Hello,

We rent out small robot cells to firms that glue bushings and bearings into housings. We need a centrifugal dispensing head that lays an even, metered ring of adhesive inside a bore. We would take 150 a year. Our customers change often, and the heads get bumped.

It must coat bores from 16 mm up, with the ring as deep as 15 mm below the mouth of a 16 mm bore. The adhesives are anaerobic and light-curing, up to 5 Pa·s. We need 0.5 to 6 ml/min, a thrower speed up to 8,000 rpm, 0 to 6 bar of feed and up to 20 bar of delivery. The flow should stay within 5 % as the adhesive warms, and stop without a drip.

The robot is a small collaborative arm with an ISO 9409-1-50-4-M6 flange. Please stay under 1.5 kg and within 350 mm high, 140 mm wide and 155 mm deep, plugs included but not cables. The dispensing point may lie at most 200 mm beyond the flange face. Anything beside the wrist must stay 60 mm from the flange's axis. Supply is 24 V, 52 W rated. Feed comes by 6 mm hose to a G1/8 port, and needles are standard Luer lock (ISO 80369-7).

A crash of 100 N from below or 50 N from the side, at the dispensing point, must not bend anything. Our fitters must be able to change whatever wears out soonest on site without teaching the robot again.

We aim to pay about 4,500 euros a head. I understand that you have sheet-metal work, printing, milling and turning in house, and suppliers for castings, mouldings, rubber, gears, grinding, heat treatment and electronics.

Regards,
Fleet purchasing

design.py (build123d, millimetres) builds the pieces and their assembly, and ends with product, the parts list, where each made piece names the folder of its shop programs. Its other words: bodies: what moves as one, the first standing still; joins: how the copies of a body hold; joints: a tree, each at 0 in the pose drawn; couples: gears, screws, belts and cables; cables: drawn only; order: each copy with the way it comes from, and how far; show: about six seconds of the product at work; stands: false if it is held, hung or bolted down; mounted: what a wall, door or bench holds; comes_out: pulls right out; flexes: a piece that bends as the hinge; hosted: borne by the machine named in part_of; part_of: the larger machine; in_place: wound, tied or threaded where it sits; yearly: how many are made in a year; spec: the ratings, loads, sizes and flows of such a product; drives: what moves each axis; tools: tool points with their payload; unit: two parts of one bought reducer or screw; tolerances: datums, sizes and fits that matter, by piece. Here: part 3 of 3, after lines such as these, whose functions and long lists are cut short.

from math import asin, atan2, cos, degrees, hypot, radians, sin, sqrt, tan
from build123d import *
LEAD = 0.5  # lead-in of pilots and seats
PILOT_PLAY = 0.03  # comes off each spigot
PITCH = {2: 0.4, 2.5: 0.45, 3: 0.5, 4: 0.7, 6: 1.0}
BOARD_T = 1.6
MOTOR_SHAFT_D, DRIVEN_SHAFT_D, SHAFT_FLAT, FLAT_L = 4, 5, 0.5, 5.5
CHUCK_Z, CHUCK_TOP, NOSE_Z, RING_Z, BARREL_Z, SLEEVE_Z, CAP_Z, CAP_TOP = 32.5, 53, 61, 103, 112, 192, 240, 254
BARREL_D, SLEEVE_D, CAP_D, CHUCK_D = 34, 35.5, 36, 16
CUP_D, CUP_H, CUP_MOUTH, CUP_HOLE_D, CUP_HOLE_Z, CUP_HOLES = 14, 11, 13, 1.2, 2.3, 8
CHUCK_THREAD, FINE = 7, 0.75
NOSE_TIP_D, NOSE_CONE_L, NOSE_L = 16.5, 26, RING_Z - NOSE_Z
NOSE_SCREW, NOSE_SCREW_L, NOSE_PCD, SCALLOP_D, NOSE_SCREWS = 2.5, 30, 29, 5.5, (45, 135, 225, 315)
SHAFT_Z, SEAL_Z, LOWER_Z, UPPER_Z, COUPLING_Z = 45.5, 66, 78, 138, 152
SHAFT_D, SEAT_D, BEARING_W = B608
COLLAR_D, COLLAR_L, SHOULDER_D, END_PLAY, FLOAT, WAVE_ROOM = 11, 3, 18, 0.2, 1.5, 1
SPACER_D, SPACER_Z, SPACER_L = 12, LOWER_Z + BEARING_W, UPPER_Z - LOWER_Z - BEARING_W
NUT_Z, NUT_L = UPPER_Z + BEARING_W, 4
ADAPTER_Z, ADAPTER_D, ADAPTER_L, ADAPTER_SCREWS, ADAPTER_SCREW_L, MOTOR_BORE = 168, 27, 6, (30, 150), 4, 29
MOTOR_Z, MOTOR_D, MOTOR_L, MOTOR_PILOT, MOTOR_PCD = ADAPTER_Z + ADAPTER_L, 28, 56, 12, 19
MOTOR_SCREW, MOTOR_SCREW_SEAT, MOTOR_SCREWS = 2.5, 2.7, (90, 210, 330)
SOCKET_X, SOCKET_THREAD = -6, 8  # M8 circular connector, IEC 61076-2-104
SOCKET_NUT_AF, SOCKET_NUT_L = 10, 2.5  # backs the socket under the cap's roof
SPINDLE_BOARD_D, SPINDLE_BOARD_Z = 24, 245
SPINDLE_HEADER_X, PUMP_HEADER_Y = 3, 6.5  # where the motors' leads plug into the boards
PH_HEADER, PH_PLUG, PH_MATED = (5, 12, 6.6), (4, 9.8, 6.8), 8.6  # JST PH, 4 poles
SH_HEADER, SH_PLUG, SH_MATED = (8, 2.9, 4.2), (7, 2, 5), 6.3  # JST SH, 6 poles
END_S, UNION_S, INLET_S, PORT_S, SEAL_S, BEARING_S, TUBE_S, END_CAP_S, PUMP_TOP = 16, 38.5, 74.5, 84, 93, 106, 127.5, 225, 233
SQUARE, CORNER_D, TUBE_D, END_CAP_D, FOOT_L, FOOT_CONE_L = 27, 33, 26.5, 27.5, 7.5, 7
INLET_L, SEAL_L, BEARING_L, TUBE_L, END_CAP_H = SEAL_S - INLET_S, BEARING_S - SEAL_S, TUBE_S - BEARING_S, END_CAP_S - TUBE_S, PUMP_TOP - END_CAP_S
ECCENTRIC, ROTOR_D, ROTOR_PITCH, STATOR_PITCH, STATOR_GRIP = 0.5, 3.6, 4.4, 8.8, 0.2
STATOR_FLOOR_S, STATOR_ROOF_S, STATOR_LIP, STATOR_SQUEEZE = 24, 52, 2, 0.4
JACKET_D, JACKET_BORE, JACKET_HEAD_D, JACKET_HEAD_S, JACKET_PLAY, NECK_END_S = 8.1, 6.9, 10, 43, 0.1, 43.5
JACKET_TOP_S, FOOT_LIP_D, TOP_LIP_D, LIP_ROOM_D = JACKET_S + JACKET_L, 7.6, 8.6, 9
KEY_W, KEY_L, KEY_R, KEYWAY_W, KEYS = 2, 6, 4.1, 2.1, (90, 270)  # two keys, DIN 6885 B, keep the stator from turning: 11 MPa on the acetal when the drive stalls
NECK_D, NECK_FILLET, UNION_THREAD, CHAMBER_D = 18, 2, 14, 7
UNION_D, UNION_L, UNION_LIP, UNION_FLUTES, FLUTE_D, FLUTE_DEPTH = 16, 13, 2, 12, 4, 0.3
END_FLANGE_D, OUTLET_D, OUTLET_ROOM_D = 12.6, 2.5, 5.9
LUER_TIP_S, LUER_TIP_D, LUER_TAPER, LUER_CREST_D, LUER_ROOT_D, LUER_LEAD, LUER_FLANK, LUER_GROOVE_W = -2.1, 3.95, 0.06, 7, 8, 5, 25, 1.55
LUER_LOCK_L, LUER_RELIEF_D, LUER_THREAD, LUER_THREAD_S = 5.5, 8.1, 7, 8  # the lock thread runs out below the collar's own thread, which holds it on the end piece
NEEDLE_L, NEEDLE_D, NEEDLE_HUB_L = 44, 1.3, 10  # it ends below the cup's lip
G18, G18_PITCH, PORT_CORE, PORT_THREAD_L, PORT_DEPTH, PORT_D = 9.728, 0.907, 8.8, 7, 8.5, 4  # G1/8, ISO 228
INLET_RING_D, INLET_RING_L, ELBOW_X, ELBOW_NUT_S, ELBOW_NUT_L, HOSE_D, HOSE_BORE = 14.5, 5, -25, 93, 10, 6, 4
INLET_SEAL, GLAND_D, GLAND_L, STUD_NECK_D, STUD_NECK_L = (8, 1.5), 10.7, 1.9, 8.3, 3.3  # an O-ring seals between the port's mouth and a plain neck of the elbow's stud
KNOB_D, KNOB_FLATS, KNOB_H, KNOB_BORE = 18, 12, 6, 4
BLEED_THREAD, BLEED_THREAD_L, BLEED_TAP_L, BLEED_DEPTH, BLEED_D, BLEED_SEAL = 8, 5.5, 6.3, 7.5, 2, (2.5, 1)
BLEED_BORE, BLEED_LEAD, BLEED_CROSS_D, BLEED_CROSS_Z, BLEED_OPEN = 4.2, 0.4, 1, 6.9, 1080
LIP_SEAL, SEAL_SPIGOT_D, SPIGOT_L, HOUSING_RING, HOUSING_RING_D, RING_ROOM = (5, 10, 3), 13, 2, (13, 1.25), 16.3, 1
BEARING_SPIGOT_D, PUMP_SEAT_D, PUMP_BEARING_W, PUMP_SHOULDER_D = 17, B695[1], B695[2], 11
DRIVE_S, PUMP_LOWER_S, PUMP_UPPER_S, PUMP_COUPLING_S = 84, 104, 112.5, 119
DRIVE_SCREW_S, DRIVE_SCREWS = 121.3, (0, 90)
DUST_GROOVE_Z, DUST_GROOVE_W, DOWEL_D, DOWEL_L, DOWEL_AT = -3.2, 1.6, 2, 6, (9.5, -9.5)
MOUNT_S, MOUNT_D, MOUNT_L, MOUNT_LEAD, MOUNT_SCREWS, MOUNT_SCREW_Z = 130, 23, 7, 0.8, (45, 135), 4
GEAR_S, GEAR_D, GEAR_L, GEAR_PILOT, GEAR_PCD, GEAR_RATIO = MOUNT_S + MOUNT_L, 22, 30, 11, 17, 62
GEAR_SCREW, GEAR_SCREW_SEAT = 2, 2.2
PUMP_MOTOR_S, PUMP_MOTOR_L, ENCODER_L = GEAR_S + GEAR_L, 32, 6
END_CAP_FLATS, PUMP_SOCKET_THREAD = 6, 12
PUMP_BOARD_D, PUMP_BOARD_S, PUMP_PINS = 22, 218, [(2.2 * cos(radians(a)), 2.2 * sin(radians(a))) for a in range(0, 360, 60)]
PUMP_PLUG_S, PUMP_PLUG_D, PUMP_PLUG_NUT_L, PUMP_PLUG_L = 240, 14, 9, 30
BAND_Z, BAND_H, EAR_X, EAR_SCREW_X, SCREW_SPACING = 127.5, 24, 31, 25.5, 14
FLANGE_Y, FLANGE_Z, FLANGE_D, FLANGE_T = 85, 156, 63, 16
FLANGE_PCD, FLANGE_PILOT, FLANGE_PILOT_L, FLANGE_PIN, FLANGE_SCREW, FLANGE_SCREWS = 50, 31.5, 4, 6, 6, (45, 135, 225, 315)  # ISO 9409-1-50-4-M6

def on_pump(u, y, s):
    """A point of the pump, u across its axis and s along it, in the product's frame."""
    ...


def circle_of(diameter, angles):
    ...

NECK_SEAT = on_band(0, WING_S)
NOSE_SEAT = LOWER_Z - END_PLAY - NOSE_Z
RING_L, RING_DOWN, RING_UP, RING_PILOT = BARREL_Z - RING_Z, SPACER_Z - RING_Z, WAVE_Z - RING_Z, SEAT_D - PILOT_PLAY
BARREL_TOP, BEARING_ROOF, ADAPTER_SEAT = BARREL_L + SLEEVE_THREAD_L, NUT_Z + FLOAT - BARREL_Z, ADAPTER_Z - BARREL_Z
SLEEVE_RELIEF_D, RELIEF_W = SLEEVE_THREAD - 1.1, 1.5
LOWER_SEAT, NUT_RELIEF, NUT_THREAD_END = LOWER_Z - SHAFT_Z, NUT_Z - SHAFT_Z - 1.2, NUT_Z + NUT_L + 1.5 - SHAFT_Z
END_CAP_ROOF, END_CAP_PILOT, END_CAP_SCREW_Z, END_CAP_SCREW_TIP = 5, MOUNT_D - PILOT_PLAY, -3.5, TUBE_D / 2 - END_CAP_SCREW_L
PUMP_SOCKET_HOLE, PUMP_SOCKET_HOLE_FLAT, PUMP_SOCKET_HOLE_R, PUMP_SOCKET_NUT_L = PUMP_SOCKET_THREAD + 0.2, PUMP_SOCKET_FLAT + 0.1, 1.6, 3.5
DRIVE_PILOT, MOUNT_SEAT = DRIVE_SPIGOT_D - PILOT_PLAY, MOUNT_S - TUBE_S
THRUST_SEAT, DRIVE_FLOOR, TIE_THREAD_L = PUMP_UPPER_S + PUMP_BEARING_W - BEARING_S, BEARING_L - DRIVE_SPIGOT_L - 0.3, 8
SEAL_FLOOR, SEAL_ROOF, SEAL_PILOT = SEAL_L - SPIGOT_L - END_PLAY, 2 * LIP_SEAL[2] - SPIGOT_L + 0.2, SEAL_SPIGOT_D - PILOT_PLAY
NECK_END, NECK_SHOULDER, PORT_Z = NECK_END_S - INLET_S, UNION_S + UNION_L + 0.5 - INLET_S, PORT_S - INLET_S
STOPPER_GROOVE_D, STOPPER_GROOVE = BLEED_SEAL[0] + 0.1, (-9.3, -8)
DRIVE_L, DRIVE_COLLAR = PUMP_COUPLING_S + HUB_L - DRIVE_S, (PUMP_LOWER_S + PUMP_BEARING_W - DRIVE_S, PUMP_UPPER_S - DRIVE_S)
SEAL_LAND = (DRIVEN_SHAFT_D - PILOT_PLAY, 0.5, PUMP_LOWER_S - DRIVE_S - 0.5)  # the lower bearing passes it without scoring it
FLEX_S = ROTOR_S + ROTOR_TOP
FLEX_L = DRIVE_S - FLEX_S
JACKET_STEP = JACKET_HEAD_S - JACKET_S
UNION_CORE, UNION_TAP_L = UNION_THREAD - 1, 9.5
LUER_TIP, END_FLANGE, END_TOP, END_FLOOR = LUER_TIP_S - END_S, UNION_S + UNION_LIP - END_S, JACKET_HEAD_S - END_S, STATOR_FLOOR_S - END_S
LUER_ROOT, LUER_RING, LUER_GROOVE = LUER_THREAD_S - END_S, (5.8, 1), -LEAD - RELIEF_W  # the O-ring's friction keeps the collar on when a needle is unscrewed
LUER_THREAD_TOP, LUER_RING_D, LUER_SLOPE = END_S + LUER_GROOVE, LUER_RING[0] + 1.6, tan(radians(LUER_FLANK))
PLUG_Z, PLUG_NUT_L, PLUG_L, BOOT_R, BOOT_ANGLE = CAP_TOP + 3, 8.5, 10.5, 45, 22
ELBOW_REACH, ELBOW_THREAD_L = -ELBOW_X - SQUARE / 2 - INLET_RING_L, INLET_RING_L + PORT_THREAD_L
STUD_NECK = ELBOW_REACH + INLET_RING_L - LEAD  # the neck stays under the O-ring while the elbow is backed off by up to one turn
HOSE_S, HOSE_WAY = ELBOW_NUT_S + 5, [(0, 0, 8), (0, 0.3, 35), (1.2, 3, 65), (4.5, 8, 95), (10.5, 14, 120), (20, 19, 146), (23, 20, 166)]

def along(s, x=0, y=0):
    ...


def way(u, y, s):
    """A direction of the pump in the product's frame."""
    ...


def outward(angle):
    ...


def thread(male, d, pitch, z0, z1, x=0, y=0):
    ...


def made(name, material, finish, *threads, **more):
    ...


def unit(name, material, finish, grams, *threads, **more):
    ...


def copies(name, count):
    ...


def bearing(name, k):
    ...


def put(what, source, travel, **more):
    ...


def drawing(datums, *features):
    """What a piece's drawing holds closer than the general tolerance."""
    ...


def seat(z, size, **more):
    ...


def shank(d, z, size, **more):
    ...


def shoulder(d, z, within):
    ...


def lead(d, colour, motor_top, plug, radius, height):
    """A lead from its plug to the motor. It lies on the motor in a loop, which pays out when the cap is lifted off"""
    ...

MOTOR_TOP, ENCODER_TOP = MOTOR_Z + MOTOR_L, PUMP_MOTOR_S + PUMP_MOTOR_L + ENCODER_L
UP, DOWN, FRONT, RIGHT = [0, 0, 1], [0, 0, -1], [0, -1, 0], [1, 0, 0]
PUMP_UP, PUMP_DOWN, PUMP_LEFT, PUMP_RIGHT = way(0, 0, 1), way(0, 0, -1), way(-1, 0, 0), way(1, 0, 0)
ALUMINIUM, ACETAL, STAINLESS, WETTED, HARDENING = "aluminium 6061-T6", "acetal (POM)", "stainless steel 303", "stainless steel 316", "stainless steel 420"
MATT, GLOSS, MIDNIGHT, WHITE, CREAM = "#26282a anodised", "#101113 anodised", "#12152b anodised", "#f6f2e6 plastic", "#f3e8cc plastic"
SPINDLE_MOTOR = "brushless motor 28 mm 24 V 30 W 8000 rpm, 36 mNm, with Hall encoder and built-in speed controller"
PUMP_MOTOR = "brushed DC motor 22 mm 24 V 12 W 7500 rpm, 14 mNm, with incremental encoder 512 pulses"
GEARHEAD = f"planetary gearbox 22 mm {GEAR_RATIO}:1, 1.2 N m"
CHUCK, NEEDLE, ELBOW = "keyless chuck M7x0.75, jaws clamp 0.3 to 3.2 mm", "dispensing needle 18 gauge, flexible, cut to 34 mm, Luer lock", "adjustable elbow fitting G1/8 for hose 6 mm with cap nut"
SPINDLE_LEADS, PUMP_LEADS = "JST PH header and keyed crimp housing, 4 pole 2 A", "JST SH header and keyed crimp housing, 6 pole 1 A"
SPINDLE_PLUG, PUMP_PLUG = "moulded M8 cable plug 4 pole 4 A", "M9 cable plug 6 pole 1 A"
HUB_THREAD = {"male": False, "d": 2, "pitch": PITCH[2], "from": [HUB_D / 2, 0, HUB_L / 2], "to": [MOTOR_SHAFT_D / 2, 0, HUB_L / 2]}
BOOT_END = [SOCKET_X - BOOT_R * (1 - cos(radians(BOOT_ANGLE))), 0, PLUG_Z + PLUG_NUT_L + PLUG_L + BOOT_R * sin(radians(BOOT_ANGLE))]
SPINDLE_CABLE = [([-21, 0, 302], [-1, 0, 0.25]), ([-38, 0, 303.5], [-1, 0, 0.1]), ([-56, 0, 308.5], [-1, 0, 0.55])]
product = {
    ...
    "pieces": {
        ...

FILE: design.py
        **made("Inlet housing", ACETAL, WHITE, thread(True, UNION_THREAD, 1, NECK_END, NECK_SHOULDER - 2),
               {"male": False, "d": BLEED_THREAD, "pitch": FINE, "from": [0, -SQUARE / 2, PORT_Z], "to": [0, BLEED_TAP_L - SQUARE / 2, PORT_Z]},
               {"male": False, "d": G18, "pitch": G18_PITCH, "from": [GLAND_L - SQUARE / 2, 0, PORT_Z], "to": [PORT_THREAD_L - SQUARE / 2, 0, PORT_Z]}),
        **made("Inlet ring", ACETAL, "white plastic", thread(False, G18, G18_PITCH, 0, INLET_RING_L)),
        **made("Bleed knob", ACETAL, WHITE, thread(True, BLEED_THREAD, FINE, -BLEED_THREAD_L, -RELIEF_W)),
        **made("Drive shaft", WETTED, "stainless steel"),
        **made("Rotor", HARDENING, "stainless steel"),
        **made("Stator jacket", WETTED, "stainless steel"),
        **made("Stator", "rubber FKM", "black rubber"),
        **made("Union ring", STAINLESS, "stainless steel", thread(False, UNION_THREAD, 1, UNION_L, UNION_L - UNION_TAP_L)),
        **made("End piece", ACETAL, CREAM, thread(True, LUER_THREAD, FINE, LUER_ROOT, LUER_GROOVE)),
        **made("Luer sleeve", ACETAL, CREAM, thread(False, LUER_THREAD, FINE, LUER_THREAD_TOP, LUER_THREAD_S)),
        "Flange dowel": {"bought": "ISO2338 6x12"},
        "Drive dowel": {"bought": "ISO2338 2x6"},
        "Barrel dowel": {"bought": "ISO2338 3x10"},
        "Stator key": unit("parallel key DIN 6885 B 2x2x6", WETTED, "stainless steel", 0.2),
        # Set screws and the clamp, nose, motor, gearhead and tie screws go in with medium thread lock. The clamp screws take 0.5 N m, crosswise, with the slit kept even
        "Flange screw": {"bought": "ISO4762 M6x16", "hosted": True},
        "Arm screw": {"bought": "ISO4762 M4x16"},
        "Saddle screw": {"bought": "ISO4762 M4x12"},
        "Clamp screw": {"bought": "ISO4762 M4x16", "finish": "stainless steel"},
        "Nose screw": {"bought": "ISO4762 M2.5x30", "finish": "stainless steel"},
        "Motor screw": {"bought": "ISO4762 M2.5x8"},
        "Gearhead screw": {"bought": "ISO4762 M2x8"},
        "Tie screw": {"bought": "ISO4762 M3x35", "finish": "stainless steel"},
        "Adapter set screw": {"bought": "ISO4026 M3x4"},
        "End cap set screw": {"bought": "ISO4026 M3x3"},
        "Drive set screw": {"bought": "ISO4026 M3x5"},
        "Mount set screw": {"bought": "ISO4026 M3x5"},
        "Hub set screw": {"bought": "ISO4026 M2x3"},
        "Spindle bearing inner ring": {"bought": "BEARING 608"},
        "Spindle bearing outer ring": {"bought": "BEARING 608"},
        "Pump bearing inner ring": {"bought": "BEARING 695"},
        "Pump bearing outer ring": {"bought": "BEARING 695"},
        "Housing O-ring": {"bought": "ORING 13x1.25", "material": "rubber FKM"},
        "Dust O-ring": {"bought": "ORING 17x1.25", "material": "rubber NBR"},
        "Bleed O-ring": {"bought": "ORING 2.5x1", "material": "rubber FKM"},
        "Inlet O-ring": {"bought": "ORING 8x1.5", "material": "rubber FKM"},
        "Luer O-ring": {"bought": "ORING 5.8x1", "material": "rubber FKM"},
        "Nose seal": unit("rotary shaft lip seal 8x14x4 FKM", "rubber FKM", "black rubber", 1),
        "Pump shaft seal": unit("spring-loaded shaft lip seal 5x10x3 UHMW-PE", "HDPE", "white plastic", 0.2, flexible=True),  # HDPE stands for UHMW-PE
        "Wave washer": unit("wave spring washer 17x21.5x0.25, free height 2, for bearing 608", "spring steel", "steel", 0.3, flexible=True),
        "Pump wave spring": unit("crest-to-crest wave spring 9.4x12.4x0.25, 3 turns of 2.5 waves, free height 3.5, 16 N/mm, for bearing 695", "stainless spring steel 301", "stainless steel", 0.3, flexible=True),
        "Locknut": unit("self-locking bearing locknut M8x0.75", "steel C45", "steel", 3, thread(False, SHAFT_D, FINE, 0, NUT_L)),
        "Shaft hub": unit("jaw coupling hub size 5, D-bore 5", ALUMINIUM, "aluminium", 1.2, HUB_THREAD),
        "Motor hub": unit("jaw coupling hub size 5, D-bore 4", ALUMINIUM, "aluminium", 1.3, HUB_THREAD),
        "Coupling star": unit("jaw coupling spider size 5, 98 Shore A, 0.9 N m", "TPU", "red plastic", 0.3),
        "Chuck sleeve": unit(CHUCK, "steel C45", "blackened steel", 15, thread(False, CHUCK_THREAD, FINE, CHUCK_TOP - CHUCK_Z, SHAFT_Z - CHUCK_Z)),
        "Chuck jaws": unit(CHUCK, "steel C45", "blackened steel", 5),
        "Spindle motor": unit(SPINDLE_MOTOR, "steel", "steel", 120, *[thread(False, MOTOR_SCREW, PITCH[MOTOR_SCREW], 0, 5.5, x, y) for x, y in circle_of(MOTOR_PCD, MOTOR_SCREWS)]),
        "Spindle motor rotor": unit(SPINDLE_MOTOR, "steel", "steel", 55),
        "Pump motor": unit(PUMP_MOTOR, "steel", "steel", 48),
        "Pump motor armature": unit(PUMP_MOTOR, "copper", "copper", 16),
        "Encoder": unit(PUMP_MOTOR, "PBT-GF30", "black plastic", 5),
        "Gearhead": unit(GEARHEAD, "steel", "steel", 38, *[thread(False, GEAR_SCREW, PITCH[GEAR_SCREW], 0, 5.5, x, y) for x, y in circle_of(GEAR_PCD, MOTOR_SCREWS)]),
        "Gearhead output": unit(GEARHEAD, "steel", "steel", 26),
        "Gearhead sun": unit(GEARHEAD, "steel", "steel", 0.6),
        "Spindle socket": unit("M8 panel socket 4 pole 4 A, board pins", "brass C360", "nickel", 4, thread(True, SOCKET_THREAD, 1, SPINDLE_BOARD_Z - CAP_TOP + 1, 0), thread(True, SOCKET_THREAD, 1, 9, 2)),
        "Spindle socket nut": unit("connector locknut M8x1", "brass C360", "nickel", 0.8, thread(False, SOCKET_THREAD, 1, 0, SOCKET_NUT_L)),
        "Spindle lead header": unit(SPINDLE_LEADS, "PA6", "white plastic", 0.5),
        "Spindle lead plug": unit(SPINDLE_LEADS, "PA6", "white plastic", 0.2),
        "Pump lead header": unit(PUMP_LEADS, "PA6", "white plastic", 0.15),
        "Pump lead plug": unit(PUMP_LEADS, "PA6", "white plastic", 0.05),
        "Spindle plug nut": unit(SPINDLE_PLUG, "brass C360", "nickel", 2, thread(False, SOCKET_THREAD, 1, 0, 7)),
        "Spindle plug": unit(SPINDLE_PLUG, "PVC", "#a9dcb8 plastic", 4),
        "Pump socket": unit("M9 rear-mount panel socket 6 pole 1 A with flat, board pins", "brass C360", "black plastic", 5, thread(True, PUMP_SOCKET_THREAD, 1, PUMP_SOCKET_NUT_L, -END_CAP_ROOF), thread(True, 9, 0.5, 13, 6)),
        "Pump socket nut": unit("connector ring nut M12x1", "brass C360", "blackened steel", 2.5, thread(False, PUMP_SOCKET_THREAD, 1, 0, PUMP_SOCKET_NUT_L)),
        "Pump plug nut": unit(PUMP_PLUG, "PA6", "black plastic", 1, thread(False, 9, 0.5, 0, 7.5)),
        "Pump plug": unit(PUMP_PLUG, "PA6", "#9a9c9e plastic", 6),
        "Elbow": unit(ELBOW, ACETAL, "#1247d8 plastic", 4, thread(True, 10, 1, ELBOW_NUT_S - PORT_S + 5, ELBOW_NUT_S - PORT_S - 2),
                      *[{"male": True, "d": G18, "pitch": G18_PITCH, "from": [x0, 0, 0], "to": [x1, 0, 0]} for x0, x1 in ((ELBOW_REACH + ELBOW_THREAD_L, STUD_NECK + STUD_NECK_L), (STUD_NECK, ELBOW_REACH))]),
        "Elbow nut": unit(ELBOW, ACETAL, "#1247d8 plastic", 1, thread(False, 10, 1, 0, 6)),
        "Hose": unit("feed hose 6 x 4, light-blocking", "TPU", "#b574ab plastic", 3, tube=HOSE_D),
        "Flexible shaft": unit("wound flexible shaft core 3.2 mm, four layers, for both directions, 1.5 N m, cut to 35 mm", "stainless spring steel 301", "stainless steel", 1.7),
        "Flexible shaft cover": unit("FKM shrink sleeve 3.7 x 3.2", "rubber FKM", "black rubber", 0.2),
        "Needle hub": unit(NEEDLE, "PP", "#0e9c8e plastic", 0.2),
        "Needle": unit(NEEDLE, "PP", "white plastic", 0.1),
    },
    "bodies": {
        "frame": ["Flange plate-1"],
        "spindle": ["Main shaft-1", "Cup-1", "Stem-1", "Chuck sleeve-1", "Chuck jaws-1", *copies("Spindle bearing inner ring", 2), "Spacer-1", "Locknut-1",
                    "Shaft hub-1", "Coupling star-1", "Motor hub-1", "Hub set screw-1", "Hub set screw-2", "Spindle motor rotor-1"],
        "pump drive": ["Drive shaft-1", *copies("Pump bearing inner ring", 2), "Shaft hub-2", "Coupling star-2", "Motor hub-2", "Hub set screw-3", "Hub set screw-4", "Gearhead output-1"],
        "armature": ["Pump motor armature-1", "Gearhead sun-1"],
        "flexible shaft": ["Flexible shaft-1", "Flexible shaft cover-1"],
        "rotor": ["Rotor-1"],
        "bleed knob": ["Bleed knob-1", "Bleed O-ring-1"],
    },
    "joins": [
        ["Flange dowel-1", "Flange plate-1", "press"], ["Drive dowel-1", "Bearing housing-1", "press"], ["Barrel dowel-1", "Saddle-1", "press"],
        *[[key, "Stator jacket-1", "glue"] for key in copies("Stator key", 2)],
        ["Barrel-1", "Front clamp-1", "clamp"], ["Barrel-1", "Saddle-1", "clamp"], ["Inlet housing-1", "Front clamp-1", "clamp"], ["Inlet housing-1", "Saddle-1", "clamp"],
        ["Cup-1", "Stem-1", "press"], ["Stem-1", "Chuck jaws-1", "clamp"], ["Nose seal-1", "Nose-1", "press"],
        *[[ring, "Main shaft-1", "press"] for ring in copies("Spindle bearing inner ring", 2)],
        *[[ring, "Drive shaft-1", "press"] for ring in copies("Pump bearing inner ring", 2)],
        *[[seal, "Seal housing-1", "press"] for seal in copies("Pump shaft seal", 2)],
        ["Spindle board-1", "Spindle socket-1", "solder"], ["Pump board-1", "Pump socket-1", "solder"],
        ["Spindle lead header-1", "Spindle board-1", "solder"], ["Pump lead header-1", "Pump board-1", "solder"],
        ["Flexible shaft-1", "Drive shaft-1", "crimp"], ["Flexible shaft-1", "Rotor-1", "crimp"], ["Stator-1", "Stator jacket-1", "overmould"],
        ["Gearhead sun-1", "Pump motor armature-1", "press"],
        ["Pump motor-1", "Gearhead-1", "press"],  # their maker screws them together on this spigot, and sells them as one
        ["Flexible shaft cover-1", "Flexible shaft-1", "press"],  # shrunk on by heat
        ["Needle hub-1", "End piece-1", "press"],  # drawn onto the Luer cone by its lugs, and changed by hand
        ["Hose-1", "Elbow-1", "press"],  # pushed over the nipple and squeezed by the cap nut
    ],
    "joints": [
        {"name": "spindle", "type": "hinge", "on": "frame", "moves": "spindle", "at": [0, 0, LOWER_Z + BEARING_W / 2], "axis": DOWN},
        {"name": "pump", "type": "hinge", "on": "frame", "moves": "pump drive", "at": on_pump(0, 0, PUMP_UPPER_S), "axis": PUMP_UP},
        {"name": "pump motor", "type": "hinge", "on": "frame", "moves": "armature", "at": on_pump(0, 0, PUMP_MOTOR_S), "axis": PUMP_UP},
        # The rotor turns with the drive shaft while its axis, and with it the bow of the flexible shaft, circles the other way.
        # Nothing slips at these two hinges: the core is fast at both ends, and only the direction of its bow turns
        {"name": "orbit", "type": "hinge", "on": "pump drive", "moves": "flexible shaft", "at": on_pump(0, 0, FLEX_S + FLEX_L), "axis": PUMP_UP, "flexes": "Flexible shaft-1"},
        {"name": "rotor", "type": "hinge", "on": "flexible shaft", "moves": "rotor", "at": on_pump(ECCENTRIC, 0, FLEX_S), "axis": PUMP_UP, "flexes": "Flexible shaft-1"},
        {"name": "bleed", "type": "screw", "on": "frame", "moves": "bleed knob", "at": on_pump(0, -SQUARE / 2, PORT_S), "axis": FRONT, "pitch": FINE, "range": [0, 2520], "comes_out": True},
    ],
    "couples": [
        {"follows": "pump motor", "drive": "pump", "ratio": GEAR_RATIO, "between": ["Gearhead sun-1", "Gearhead output-1"], "unit": True},
        # the stator's slot guides the rotor as a ring gear guides a planet of half its size
        {"follows": "orbit", "drive": "pump", "ratio": -2, "between": ["Rotor-1", "Stator-1"]},
        {"follows": "rotor", "drive": "orbit", "ratio": -1, "between": ["Rotor-1", "Stator-1"]},
    ],
    "drives": [
        {"joint": "spindle", "by": ["Spindle motor-1", "Spindle motor rotor-1"], "rated": 0.035, "peak": 0.05, "speed": 48000, "brake": False},
        {"joint": "pump", "by": ["Pump motor-1", "Pump motor armature-1"], "rated": 0.6, "peak": 0.8, "speed": 720, "brake": False},
    ],
    "tools": [{"on": "Cup-1", "at": [0, 0, CUP_HOLE_Z], "payload_kg": 0}],
    # Supply: 24 V, 4 A from the cabinet, which limits each drive's current and cuts both on the robot's safety output; 5 V, 50 mA from the pump's drive for the encoder.
    # Spindle: 24 V 2 A peak, ground, set speed and Hall speed pulses, by the grey cable, M8 socket, spindle board and four leads to the motor's own controller.
    # Pump: two motor wires (24 V, 0.8 A peak) from the cabinet's reversing drive, and 5 V, ground, A and B of the encoder, by the M9 socket, pump board and six leads.
    # Neither axis has a brake. Both cables and the hose run on through the robot's dress pack, and are drawn to its mouth
    "cables": [
        {"d": 4, "finish": "#8d9094 plastic", "through": [["frame", BOOT_END, [-sin(radians(BOOT_ANGLE)), 0, cos(radians(BOOT_ANGLE))]], *[["frame", *step] for step in SPINDLE_CABLE]]},
        {"d": 5.5, "finish": "#8d9094 plastic", "through": [["frame", on_pump(0, 0, PUMP_PLUG_S + PUMP_PLUG_L + s), PUMP_UP] for s in (0, 8)]},
        *[lead(1.1, colour, Pos(0, 0, MOTOR_TOP), (SPINDLE_HEADER_X, 2 * k - 3, SPINDLE_BOARD_Z - BOARD_T - PH_MATED - MOTOR_TOP), 10.2 + 1.15 * k, 1)
          for k, colour in enumerate(("red", "black", "white", "blue"))],
        *[lead(0.8, colour, along(ENCODER_TOP) * Rot(0, 0, 90), (PUMP_HEADER_Y, k - 2.5, PUMP_BOARD_S - BOARD_T - SH_MATED - ENCODER_TOP), 7.8 + 0.5 * k, 1 + 0.9 * (k % 2))
          for k, colour in enumerate(("red", "black", "orange", "grey", "yellow", "green"))],
    ],
    # Threaded pieces are screwed on along the way given, the motor sleeve onto barrel and cap at once.
    # Each lead plug comes on its motor's leads, and is plugged in just before its cap is closed
    "order": [
        {"put": ["Flange plate-1"]}, put("Flange dowel-1", UP, 10), put("Arm-1", DOWN, 5), put(copies("Arm screw", 2), UP, 28),
        put("Saddle-1", FRONT, 5), put(copies("Saddle screw", 2), FRONT, 36), put("Barrel dowel-1", FRONT, 12),

        {"group": "spindle", "steps": [
            {"put": ["Nose-1"]}, put("Nose seal-1", UP, 40),
            {"group": "shaft", "steps": [{"put": ["Main shaft-1"]}, put(bearing("Spindle bearing", 1), UP, 82), put("Spacer-1", UP, 75)]},
            put("@shaft", UP, 60), put("Bearing ring-1", UP, 75), put("Wave washer-1", UP, 22), put(bearing("Spindle bearing", 2), UP, 22), put("Locknut-1", UP, 15),
            put("Shaft hub-1", UP, 8), put("Hub set screw-1", RIGHT, 5), put("Coupling star-1", UP, 8),
            put("Barrel-1", UP, 55), put(copies("Nose screw", 4), DOWN, 60),
            {"group": "spindle motor", "steps": [
                {"put": ["Spindle motor-1", "Spindle motor rotor-1"]}, put("Motor adapter-1", DOWN, 15), put(copies("Motor screw", 3), DOWN, 20),
                put("Motor hub-1", DOWN, 8), put("Hub set screw-2", RIGHT, 5)]},
            put("@spindle motor", UP, 45), *[put(screw, outward(a), 7) for screw, a in zip(copies("Adapter set screw", 2), ADAPTER_SCREWS)],
            put("Motor sleeve-1", UP, 42),
            {"group": "motor cap", "steps": [{"put": ["Motor cap-1"]}, put("Spindle socket-1", UP, 15), put("Spindle socket nut-1", DOWN, 17),
                                             put("Spindle board-1", DOWN, 15), put(["Spindle lead header-1", "Spindle lead plug-1"], DOWN, 12)]},
            put("@motor cap", UP, 10), put(["Chuck sleeve-1", "Chuck jaws-1"], DOWN, 10)]},
        put("@spindle", FRONT, 25),
        {"group": "pump", "steps": [
            {"put": ["Drive shaft-1"]}, put(bearing("Pump bearing", 1), PUMP_DOWN, 22), put(bearing("Pump bearing", 2), PUMP_UP, 15),
            put("Shaft hub-2", PUMP_UP, 8), put("Hub set screw-3", PUMP_RIGHT, 5), put("Bearing housing-1", PUMP_UP, 28), put("Drive dowel-1", PUMP_UP, 6),
            {"group": "seal set", "steps": [{"put": ["Seal housing-1"]}, put("Pump shaft seal-1", PUMP_DOWN, 9), put("Pump shaft seal-2", PUMP_DOWN, 6), put("Housing O-ring-1", PUMP_DOWN, 4),
                                            put("Pump wave spring-1", PUMP_UP, 5)]},
            put("@seal set", PUMP_DOWN, 20),
            {"group": "rotor set", "steps": [{"put": ["Flexible shaft-1"]}, put("Flexible shaft cover-1", PUMP_UP, 32), put("Rotor-1", PUMP_DOWN, 9)]},
            # the drive shaft is crimped where it stands out below the seals; bearing housing and rotor set are then one spare part
            put("@rotor set", PUMP_DOWN, 9), put("Inlet housing-1", PUMP_DOWN, 72), put(copies("Tie screw", 4), PUMP_DOWN, 72),
            # the rubber is pressed and cured in its jacket, and the wetted stator is wound onto the rotor
            {"group": "stator", "steps": [{"put": ["Stator jacket-1"]}, {"put": ["Stator-1"], "in_place": "poured"}, *[put(key, outward(a), 3) for key, a in zip(copies("Stator key", 2), KEYS)]]},
            put("@stator", PUMP_DOWN, 32), put("End piece-1", PUMP_DOWN, 22), put("Union ring-1", PUMP_DOWN, 52),
            put("Luer O-ring-1", PUMP_DOWN, 16), put("Luer sleeve-1", PUMP_DOWN, 16),
            put(["Needle hub-1", "Needle-1"], PUMP_DOWN, 7, lead=LUER_LEAD, at=on_pump(0, 0, 0)),
            {"group": "bleed valve", "steps": [{"put": ["Bleed knob-1"]}, put("Bleed O-ring-1", [0, 1, 0], 3)]}, put("@bleed valve", FRONT, 12),
            {"group": "elbow", "steps": [{"put": ["Elbow-1", "Elbow nut-1"]}, put("Inlet ring-1", PUMP_RIGHT, 13), put("Inlet O-ring-1", PUMP_RIGHT, 8)]}, put("@elbow", PUMP_LEFT, 9),
            put("Coupling star-2", PUMP_UP, 8),
            {"group": "pump drive", "steps": [
                {"put": ["Gearhead-1", "Gearhead output-1", "Gearhead sun-1"]}, put(["Pump motor-1", "Pump motor armature-1", "Encoder-1"], PUMP_UP, 10),
                put("Motor hub-2", PUMP_DOWN, 8), put("Hub set screw-4", PUMP_RIGHT, 5), put("Gearhead mount-1", PUMP_DOWN, 15), put(copies("Gearhead screw", 3), PUMP_DOWN, 18),
                put("Motor tube-1", PUMP_DOWN, 104), *[put(screw, way(*outward(a)), 8) for screw, a in zip(copies("Mount set screw", 2), MOUNT_SCREWS)], put("Dust O-ring-1", PUMP_DOWN, 9),
                {"group": "end cap", "steps": [{"put": ["End cap-1"]}, put("Pump socket-1", PUMP_DOWN, 28), put("Pump socket nut-1", PUMP_UP, 15),
                                               put("Pump board-1", PUMP_DOWN, 4), put(["Pump lead header-1", "Pump lead plug-1"], PUMP_DOWN, 4)]},
                put("@end cap", PUMP_UP, 17), *[put(screw, way(*outward(a)), 5) for screw, a in zip(copies("End cap set screw", 2), MOUNT_SCREWS)]]},
            put("@pump drive", PUMP_UP, 12), *[put(screw, way(*outward(a)), 7) for screw, a in zip(copies("Drive set screw", 2), DRIVE_SCREWS)]]},
        put("@pump", FRONT, 40), put("Front clamp-1", FRONT, 25), put(copies("Clamp screw", 4), FRONT, 30), put(copies("Flange screw", 4), DOWN, 20),
        {"group": "applicator", "steps": [{"put": ["Cup-1"]}, put("Stem-1", UP, 14)]}, put("@applicator", DOWN, 14),
        put(["Spindle plug-1", "Spindle plug nut-1"], UP, 8), put(["Pump plug-1", "Pump plug nut-1"], PUMP_UP, 8), put("Hose-1", PUMP_UP, 7),
    ],
    "show": [
        {"move": {"bleed": BLEED_OPEN, "pump": 180}, "seconds": 1}, {"move": {"bleed": 0}, "seconds": 0.6},
        {"move": {"spindle": 720}, "seconds": 1}, {"move": {"spindle": 3600, "pump": 1260}, "seconds": 2.4, "steady": True},
        {"move": {"spindle": 4200, "pump": 1170}, "seconds": 0.5, "steady": True}, {"move": {"spindle": 4320}, "seconds": 0.5},
    ],
    "tolerances": {
        "Flange plate": drawing([], shank(FLANGE_PILOT - PILOT_PLAY, FLANGE_T + 2, "h8")),
        **{half: drawing([], seat(0, "H9", d=BARREL_D), {"at": [NECK_SEAT[0], 0, NECK_SEAT[1]], "d": NECK_D, "size": "H9"}) for half in ("Saddle", "Front clamp")},
        "Nose": drawing([[NOSE_PCD / 2, 0, NOSE_L]], seat(NOSE_SEAT + BEARING_W / 2, "H7", ra=0.8), shoulder(SHOULDER_D + 2, NOSE_SEAT, 0.05)),
        "Bearing ring": drawing([[NOSE_PCD / 2, 0, 0]], *[shank(RING_PILOT, z, "h7") for z in (-3, RING_L + 3)], shoulder(NOSE_PCD, RING_L, 0.05),
                                *[shoulder(SHOULDER_D + 1.5, z, 0.05) for z in (RING_DOWN, RING_UP)]),
        "Spacer": drawing([[SPACER_D / 2 - 1, 0, 0]], shoulder(SPACER_D - 2, SPACER_L, 0.05)),
        "Barrel": drawing([[NOSE_PCD / 2, 0, 0]], seat(BEARING_ROOF - BEARING_W / 2, "H7", ra=0.8), seat(ADAPTER_SEAT + 1, "H8"), shank(BARREL_D, BAND_Z - BARREL_Z, "h9")),
        "Motor adapter": drawing([], shank(ADAPTER_D - PILOT_PLAY, ADAPTER_L - 1, "h8"), seat(ADAPTER_L / 2, "H8")),
        "Main shaft": drawing([], *[shank(SHAFT_D, z + BEARING_W / 2, [0, 0.007], ra=0.4) for z in (LOWER_SEAT, UPPER_Z - SHAFT_Z)]),
        "End cap": drawing([], shank(END_CAP_PILOT, -1, "h9")),
        "Motor tube": drawing([], shank(DRIVE_PILOT, DUST_GROOVE_Z - 1, "h8"), seat(MOUNT_SEAT + MOUNT_L, "H8")),
        "Gearhead mount": drawing([], shank(MOUNT_D - PILOT_PLAY, MOUNT_LEAD + 1, "h8"), seat(MOUNT_L / 2, "H8")),
        "Bearing housing": drawing([[SQUARE / 2 - 2, 0, 0]], seat(THRUST_SEAT - PUMP_BEARING_W / 2, "H7", ra=0.8), seat(BEARING_L - 3, "H8"), shank(BEARING_SPIGOT_D - PILOT_PLAY, -1, "h8"),
                                   shoulder(PUMP_SHOULDER_D + 1, THRUST_SEAT, 0.05)),
        "Drive shaft": drawing([], *[shank(DRIVEN_SHAFT_D, z, [0, 0.006], ra=0.4) for z in (DRIVE_COLLAR[0] - PUMP_BEARING_W / 2, DRIVE_COLLAR[1] + PUMP_BEARING_W / 2)],
                               shank(SEAL_LAND[0], SEAL_LAND[2] / 2, "h7", ra=0.2)),
        "Seal housing": drawing([[SQUARE / 2 - 2, 0, SEAL_L]], seat(1, "H9"), seat(SEAL_L - 1, "H9"), shank(SEAL_PILOT, -1, "h9"), shoulder(PUMP_SHOULDER_D + 2, SEAL_FLOOR, 0.05)),
        # Each lip of the stator is squeezed 0.4 by its pocket, within 0.1
        "Inlet housing": drawing([[0.25 * (LIP_ROOM_D + JACKET_HEAD_D), 0, JACKET_TOP_S - INLET_S]], shoulder(CHAMBER_D + 1, STATOR_ROOF_S - INLET_S, 0.05), shank(NECK_D, -BAND_H / 2, "js9"),
                                 seat(INLET_L - SPIGOT_L + LEAD, "H9"), {"at": [0, BLEED_DEPTH + 1.5 - SQUARE / 2, PORT_Z], "d": BLEED_BORE, "size": "H9", "ra": 0.8},
                                 {"at": [GLAND_L / 2 - SQUARE / 2, 0, PORT_Z], "d": GLAND_D, "size": "H10"}),
        "End piece": drawing([[JACKET_D / 2 + 1, 0, END_TOP]], shoulder(OUTLET_ROOM_D + 1, END_FLOOR, 0.05)),
        "Stator jacket": drawing([[JACKET_D / 2 + 0.5, 0, JACKET_STEP]], shoulder(JACKET_BORE + 0.6, 0, 0.05)),
        "Bleed knob": drawing([], shank(STOPPER_GROOVE_D, sum(STOPPER_GROOVE) / 2, "js10")),
    },
    "stands": False,
    "mounted": ["Flange plate-1"],
    "part_of": "collaborative robot arm",
    "spec": {
        "grams": 1250,
        "volts": 24, "watts": 52, "rpm": 8000,
        "mates": [["Flange plate-1", "PCD 50"], ["Inlet housing-1", "G1/8"]],
        "loads": [{"in": "Inlet housing-1", "bar": 6}, {"in": "End piece-1", "bar": 20}, {"on": "Cup-1", "newtons": 100, "way": UP, "at": [0, 0, 0]},
                  {"on": "Cup-1", "newtons": 50, "way": RIGHT, "at": [0, 0, CUP_H / 2]}, {"joint": "pump", "newton_metres": 0.8}],
        # The stator's pockets are shut off from each other and carry the fluid from the feed side to the delivery side
        "flows": [
            {"of": "adhesive", "bar": 6, "in": on_pump(ELBOW_X, 0, HOSE_S + 2), "out": on_pump(-2, 0, STATOR_ROOF_S + 1.5), "bore": 1.5},
            {"of": "adhesive", "bar": 20, "in": on_pump(0, 0, STATOR_FLOOR_S - 2), "out": on_pump(0, 0, 1 - NEEDLE_L), "bore": 0.8},
            {"of": "air", "bar": 6, "in": on_pump(ELBOW_X, 0, HOSE_S + 2), "out": on_pump(0, 1 - SQUARE / 2 - KNOB_H, PORT_S), "open": {"bleed": BLEED_OPEN}, "shut": {"bleed": 0}, "bore": 0.5},
        ],
    },
}
